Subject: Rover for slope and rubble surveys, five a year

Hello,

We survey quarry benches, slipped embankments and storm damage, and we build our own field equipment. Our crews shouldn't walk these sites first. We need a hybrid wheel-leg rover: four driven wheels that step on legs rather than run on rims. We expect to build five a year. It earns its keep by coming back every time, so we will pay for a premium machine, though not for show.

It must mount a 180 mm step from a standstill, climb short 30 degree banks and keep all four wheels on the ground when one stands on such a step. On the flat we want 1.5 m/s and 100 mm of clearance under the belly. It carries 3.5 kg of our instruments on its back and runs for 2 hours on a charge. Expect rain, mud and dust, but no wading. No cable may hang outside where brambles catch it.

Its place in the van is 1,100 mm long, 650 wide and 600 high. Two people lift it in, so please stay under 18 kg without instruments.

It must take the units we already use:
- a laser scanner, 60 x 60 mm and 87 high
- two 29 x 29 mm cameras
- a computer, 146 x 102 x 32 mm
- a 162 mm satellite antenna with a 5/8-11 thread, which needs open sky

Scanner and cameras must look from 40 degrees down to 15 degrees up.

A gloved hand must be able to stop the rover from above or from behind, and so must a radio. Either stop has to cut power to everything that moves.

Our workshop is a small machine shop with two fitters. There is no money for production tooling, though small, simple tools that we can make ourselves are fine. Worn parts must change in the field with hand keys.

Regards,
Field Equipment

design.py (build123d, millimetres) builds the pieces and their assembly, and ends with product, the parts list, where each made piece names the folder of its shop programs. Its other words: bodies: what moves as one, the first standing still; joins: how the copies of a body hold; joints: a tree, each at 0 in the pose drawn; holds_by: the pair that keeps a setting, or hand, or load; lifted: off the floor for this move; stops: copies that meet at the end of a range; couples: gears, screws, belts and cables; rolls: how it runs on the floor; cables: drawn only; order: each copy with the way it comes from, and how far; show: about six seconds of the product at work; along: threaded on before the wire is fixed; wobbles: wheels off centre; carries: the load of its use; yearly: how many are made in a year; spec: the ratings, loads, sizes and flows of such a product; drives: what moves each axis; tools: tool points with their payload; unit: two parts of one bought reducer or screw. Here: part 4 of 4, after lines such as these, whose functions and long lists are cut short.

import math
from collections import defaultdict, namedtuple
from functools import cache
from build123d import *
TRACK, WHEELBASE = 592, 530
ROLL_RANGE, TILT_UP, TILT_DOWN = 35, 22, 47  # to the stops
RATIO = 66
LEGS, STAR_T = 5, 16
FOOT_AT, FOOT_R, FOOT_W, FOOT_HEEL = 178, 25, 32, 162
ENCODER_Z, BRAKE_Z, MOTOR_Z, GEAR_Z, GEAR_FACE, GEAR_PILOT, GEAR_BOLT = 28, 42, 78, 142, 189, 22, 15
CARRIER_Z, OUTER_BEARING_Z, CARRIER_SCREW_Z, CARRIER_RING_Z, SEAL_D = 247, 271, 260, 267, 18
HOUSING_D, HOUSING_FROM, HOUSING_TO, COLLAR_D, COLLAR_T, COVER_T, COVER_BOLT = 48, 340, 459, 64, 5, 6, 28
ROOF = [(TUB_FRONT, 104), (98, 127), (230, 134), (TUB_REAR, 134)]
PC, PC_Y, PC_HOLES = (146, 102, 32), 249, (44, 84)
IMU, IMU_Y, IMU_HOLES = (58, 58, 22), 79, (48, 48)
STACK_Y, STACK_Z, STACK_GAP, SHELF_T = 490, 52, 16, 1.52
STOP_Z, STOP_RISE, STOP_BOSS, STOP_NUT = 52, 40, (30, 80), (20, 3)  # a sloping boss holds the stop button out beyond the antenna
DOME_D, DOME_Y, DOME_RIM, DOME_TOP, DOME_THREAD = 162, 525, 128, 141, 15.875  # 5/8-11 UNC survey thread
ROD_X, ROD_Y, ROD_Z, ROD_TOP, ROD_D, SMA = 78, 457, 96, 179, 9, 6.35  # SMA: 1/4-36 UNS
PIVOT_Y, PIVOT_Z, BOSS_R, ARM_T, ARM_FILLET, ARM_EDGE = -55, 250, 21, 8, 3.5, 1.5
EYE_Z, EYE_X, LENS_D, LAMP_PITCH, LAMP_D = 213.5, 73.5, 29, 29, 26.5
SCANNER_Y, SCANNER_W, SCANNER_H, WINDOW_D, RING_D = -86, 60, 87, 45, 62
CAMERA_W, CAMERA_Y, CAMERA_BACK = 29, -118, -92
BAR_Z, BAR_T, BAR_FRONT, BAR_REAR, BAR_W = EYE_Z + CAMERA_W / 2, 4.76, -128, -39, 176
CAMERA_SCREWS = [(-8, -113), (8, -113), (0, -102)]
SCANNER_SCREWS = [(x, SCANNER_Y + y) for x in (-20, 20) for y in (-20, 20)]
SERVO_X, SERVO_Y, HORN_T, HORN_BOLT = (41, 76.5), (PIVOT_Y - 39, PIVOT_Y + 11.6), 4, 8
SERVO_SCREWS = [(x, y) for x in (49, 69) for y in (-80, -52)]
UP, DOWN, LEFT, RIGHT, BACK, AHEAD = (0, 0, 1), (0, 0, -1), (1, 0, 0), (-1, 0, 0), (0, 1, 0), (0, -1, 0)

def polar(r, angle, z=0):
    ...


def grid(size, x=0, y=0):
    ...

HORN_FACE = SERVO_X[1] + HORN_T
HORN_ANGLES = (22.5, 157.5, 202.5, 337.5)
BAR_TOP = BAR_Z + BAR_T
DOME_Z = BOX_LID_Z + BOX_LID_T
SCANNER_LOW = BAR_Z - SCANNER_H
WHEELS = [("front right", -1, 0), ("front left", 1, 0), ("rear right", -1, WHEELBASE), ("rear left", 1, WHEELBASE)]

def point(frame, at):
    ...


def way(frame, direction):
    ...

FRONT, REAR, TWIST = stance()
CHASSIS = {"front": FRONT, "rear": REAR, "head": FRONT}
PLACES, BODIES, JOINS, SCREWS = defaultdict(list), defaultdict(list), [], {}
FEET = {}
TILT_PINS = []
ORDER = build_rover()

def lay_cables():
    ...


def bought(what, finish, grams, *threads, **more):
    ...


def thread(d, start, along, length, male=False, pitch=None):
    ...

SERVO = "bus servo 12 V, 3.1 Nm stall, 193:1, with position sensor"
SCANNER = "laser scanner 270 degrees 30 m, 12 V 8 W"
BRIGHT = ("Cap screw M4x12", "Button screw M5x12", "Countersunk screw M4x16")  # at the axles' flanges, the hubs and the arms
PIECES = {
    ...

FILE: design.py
    "Dowel": {"bought": "ISO2338 3x16"}, "Index magnet": {"bought": "MAGNET 3x4"}, "Lock nut M4": {"bought": "ISO10511 M4", "finish": "stainless steel"},
    "Insert M3": {"bought": "INSERT M3x6"}, "Insert M4": {"bought": "INSERT M4x6"}, "Standoff": {"bought": "STANDOFF M3x12"}, "Clinch nut": {"bought": "CLINCH M4"},
    "Tapping screw": {"bought": "TAPPING 2.9x9.5"},
    "Locknut": bought("locknut KM5 M25 x 1.5", "steel", 25, thread(25, (0, 0, 0), DOWN, 7, pitch=1.5)),
    "Floor grommet": bought("open grommet for a 22 mm hole, 3 mm wall, 18 mm bore", "black rubber", 1.5, material="rubber EPDM"),
    "Wall grommet": bought("split sealing grommet for a 12 mm hole, 5 mm wall, two cables", "black rubber", 0.9, material="rubber EPDM"),
    "Cable liner": bought("split sleeve grommet for a 12 mm hole, 16.5 long", "black rubber", 0.7, material="TPE"),
    "Roll magnet ring": bought("magnet ring 19 x 23 for an off-axis angle encoder", "dark grey plastic", 5),
    "Roll read head": bought("absolute magnetic angle sensor 10 mm with flange and O-rings, 5 V", "black plastic", 5),
    "Hex spacer": bought("hex spacer M3 x 16, male and female", "brass", 3, thread(3, (0, 0, 0), DOWN, 6, True), thread(3, (0, 0, STACK_GAP), DOWN, 7)),
    "Battery pack": bought("lithium polymer battery 4S 14.8 V 13 Ah with 45 A protection and balancing circuit and thermistor", "blue plastic", 1050),
    "Computer": bought("embedded computer with solid-state drive, 9 to 36 V 25 W", "black anodised aluminium", 450, *[thread(3, (x, y, 0), UP, 7) for x, y in grid(PC_HOLES)]),
    "Inertial unit": bought("inertial sensor unit 5 V 0.4 W", "orange plastic", 50, *[thread(3, (x, y, 0), UP, 7) for x, y in grid(IMU_HOLES)]),
    "Main switch": bought("sealed latching switch 36 V 3 A, M12", "black plastic", 15, thread(12, (0, 0, 0), DOWN, 9, True)),
    "Charge socket": bought("charge socket 2 pins 36 V 3 A, M12", "stainless steel", 15, thread(12, (0, 0, 0), DOWN, 9, True), thread(12, (0, 0, 10), DOWN, 7.5, True)),
    "Socket cap": bought("sealing screw cap M12 x 1", "black plastic", 2, thread(12, (0, 0, 2.5), UP, 8)),
    "Panel seal": bought("sealing washer 12 x 17 x 1", "black rubber", 0.2, material="rubber NBR"),
    "Panel nut": bought("panel nut M12 x 1", "brass", 1.5, thread(12, (0, 0, 0), UP, 3)),
    "Stop button": bought("latching emergency stop button 16 mm, 30 V 2 A", "red plastic", 20, thread(16, (0, 0, 0), DOWN, 9, True)),
    "Stop button nut": bought("ring nut M16 x 1", "black plastic", 1, thread(16, (0, 0, 0), UP, STOP_NUT[1])),
    "Satellite receiver": bought("satellite receiver module 5 V 1 W", "steel", 22),
    "Radio stop": bought("radio stop receiver 868 MHz 5 V 0.2 W", "steel", 8), "Radio link": bought("wireless LAN module 5 V 1.5 W", "steel", 8),
    "Rod antenna": bought("elbow rod antenna with SMA bulkhead", "black plastic", 14, thread(SMA, (0, 0, 0), DOWN, 8, True, 0.706)),
    "Antenna nut": bought("SMA bulkhead nut 1/4-36", "brass", 0.5, thread(SMA, (0, 0, 0), UP, 2, pitch=0.706)),
    "Antenna stud": bought("antenna mounting bolt 5/8-11 with a flat hexagon head", "aluminium", 15, thread(DOME_THREAD, (0, 0, 3), UP, 20, True, 2.309)),
    "Satellite antenna": bought("dual-frequency satellite antenna 162 mm with an SMA socket in its foot", "white plastic", 350, thread(DOME_THREAD, (0, 0, DOME_Z), UP, 14, pitch=2.309)),
    "Tilt servo": bought(SERVO, "black plastic", 66, *[thread(2.5, (x, y, BAR_TOP), UP, 5) for x, y in SERVO_SCREWS]),
    "Servo horn": bought(SERVO, "aluminium", 6, *[thread(2, polar(HORN_BOLT, a, HORN_FACE), DOWN, HORN_T) for a in HORN_ANGLES]),
    "Camera": bought("industrial camera 29 mm, C-mount, 12 V 2 W", "black anodised aluminium", 50, thread(25.4, (0, CAMERA_Y - 4, EYE_Z), BACK, 4.5, pitch=0.794),
                     *[thread(3, (x, y, BAR_Z), DOWN, 4.5) for x, y in CAMERA_SCREWS]),
    "Lens": bought("C-mount lens 4 mm", "black plastic", 45, thread(25.4, (0, 0, 0), DOWN, 4, True, 0.794)),
    "Reflector": bought("LED reflector 26.5 mm", "chrome", 3, material="PC"),
    "Lamp glass": bought("glass disc 26.5 x 2", "clear", 2.8, material="glass"),
    "Scanner": bought(SCANNER, "black plastic", 200, *[thread(3, (x, y - SCANNER_Y, BAR_Z), DOWN, 7) for x, y in SCANNER_SCREWS]),
    "Scanner cap": bought(SCANNER, "#d2590f plastic", 10),
    **{name: {"bought": size, **({"finish": "stainless steel"} if name in BRIGHT else {})} for name, size in SCREWS.items()},
}

MOTOR_NM, MOTOR_PEAK_NM, EFFICIENCY = 0.11, 0.367, 0.7  # at 3.6 A and at the drive board's limit of 12 A
PAYLOAD_KG = 3.5
WHEEL_NAMES = [name for name, _, _ in WHEELS]
product = {
    "name": "Hybrid wheel-leg rover",
    "yearly": 5,
    "pieces": PIECES,
    "bodies": {"front": BODIES["front"], **BODIES},
    "joins": JOINS,
    "joints": [
        {"name": "body roll", "type": "hinge", "on": "front", "moves": "rear", "at": point(FRONT, (0, HOUSING_TO - 35, 0)), "axis": way(FRONT, BACK),
         "range": [-ROLL_RANGE - TWIST, ROLL_RANGE - TWIST], "holds_by": "load", "lifted": True},
        {"name": "tilt", "type": "hinge", "on": "front", "moves": "head", "at": point(FRONT, (0, PIVOT_Y, PIVOT_Z)), "axis": way(FRONT, LEFT), "range": [-TILT_UP, TILT_DOWN]},
        *[{"name": f"{name} {part}", "type": "hinge", "on": body, "moves": f"{name} {part}", "at": point(CHASSIS[body], (side * z, y, 0)), "axis": way(CHASSIS[body], LEFT)}
          for name, side, y in WHEELS for body in ["rear" if y else "front"] for part, z in (("wheel", CARRIER_SCREW_Z), ("rotor", GEAR_Z))]],
    "stops": [{"joint": "body roll", "at": s * ROLL_RANGE - TWIST, "between": ["Roll shaft-1", f"Stop pad-{k}"]} for k, s in enumerate((1, -1), 1)]
             + [{"joint": "tilt", "at": at, "between": ["Head shell-1", TILT_PINS[0]]} for at in (-TILT_UP, TILT_DOWN)],
    "couples": [{"follows": name + " rotor", "drive": name + " wheel", "ratio": RATIO, "between": [f"Motor rotor-{k}", f"Gearhead output-{k}"], "unit": True} for k, name in enumerate(WHEEL_NAMES, 1)],
    "drives": [*[{"joint": name + " wheel", "by": [f"Motor stator-{k}", f"Motor rotor-{k}"], "rated": round(MOTOR_NM * RATIO * EFFICIENCY), "peak": int(MOTOR_PEAK_NM * RATIO * EFFICIENCY),
                  "speed": 570, "brake": True} for k, name in enumerate(WHEEL_NAMES, 1)],
               {"joint": "tilt", "by": ["Tilt servo-1", "Servo horn-1"], "rated": 1, "peak": 3.1, "speed": 60, "brake": False}],
    "rolls": {"along": [0, -1, 0], "wheels": [[wheel, *feet] for wheel, feet in FEET.items()], "wobbles": True},
    "tools": [{"on": "Scanner-1", "at": point(FRONT, (0, SCANNER_Y, SCANNER_LOW + 25)), "payload_kg": 0},
              {"on": "Lid-1", "at": point(FRONT, (0, WHEELBASE / 2, ROOF[-1][1])), "payload_kg": PAYLOAD_KG}],
    "carries": [{"on": ["Lid-1"], "newtons": 10 * PAYLOAD_KG}],

    # Rails. Battery, 29.6 V (33.6 full): two 4S packs in series, by 4 mm2 cores. The charge socket has a diode and a 3 A fuse of its own.
    #   Motor rail, 29.6 V, with the brakes open 13 A with all motors at their rating and 40 A at their limit: behind the 40 A fuse and the DC relay, whose coil runs through the stop button and the radio stop.
    #     The power board charges the rail through 10 ohms before it closes the relay, and sees a welded contact. It measures both packs and the rail for the computer.
    #     A diode across the contact returns braking current to the packs when the relay is open.
    #   Switched rail, 29.6 V, 3 A fuse: behind the main switch, for the computer, the drive boards' logic (1 A fuse) and three converters. With the switch off, the relay drops too.
    #     12 V, 2 A: scanner, cameras and USB hub (1.1 A). 12 V, 1 A: lamps and relay coil. 5 V, 1 A: radio stop and the power board's controller.
    #   Servo rail, 12 V, 2 A: a converter of its own on the motor rail, so that both stops cut the tilt too. The servo takes 1.5 A at stall.
    # Each wheel motor: its own drive board (12 A limit), by the red lead of 2 x 1 mm2 on an XT30 plug. Its encoder and brake: the same board, by the black lead. There are no fans.
    #   The brake takes 24 V from the motor rail through the board, and closes when the relay or the stop loop opens.
    # Each drive board: motor rail by a red cable of 2 x 1.5 mm2 behind its own 15 A fuse, on XT30 plugs; logic supply, stop loop and RS-485 by a black one.
    #   With the stop loop open its gates short the motor, which brakes the wheel, and it goes on counting. It pulses the rail down to 24 V, and brakes by shorting when the rail passes 35 V.
    # Inertial unit and roll encoder: the computer's 5 V and data, by their own leads. Satellite receiver and radio link: the same, by one shared lead.
    # Servo, scanner, cameras and lamps: plugs of the lamp board with its USB hub, which the power cable (6 x 0.25 mm2) and the data cable in the right arm feed.
    # On each board, plugs with unlike pins differ in series or pin count, so that no lead fits where it would do harm.
    "cables": lay_cables(),
    "order": ORDER,
    "show": [{"move": {"roll": round(4 / LEGS * math.tau * (FOOT_AT + FOOT_R))}, "seconds": 3}, {"move": {"tilt": 40}, "seconds": 1.2}, {"move": {"tilt": -15}, "seconds": 1.2},
             {"move": {"body roll": 15, "tilt": 0}, "seconds": 1}, {"move": {"body roll": 0}, "seconds": 1}],
    "spec": {"grams": 15200, "volts": 29.6, "watts": 412, "run_hours": 2,  # watts with all motors at their rating and the brakes open; hours at the mean of about 182 W
             "loads": [*[{"joint": name + " wheel", "newton_metres": int(MOTOR_PEAK_NM * RATIO * EFFICIENCY)} for name in WHEEL_NAMES], {"joint": "body roll", "newton_metres": 16}]},
}
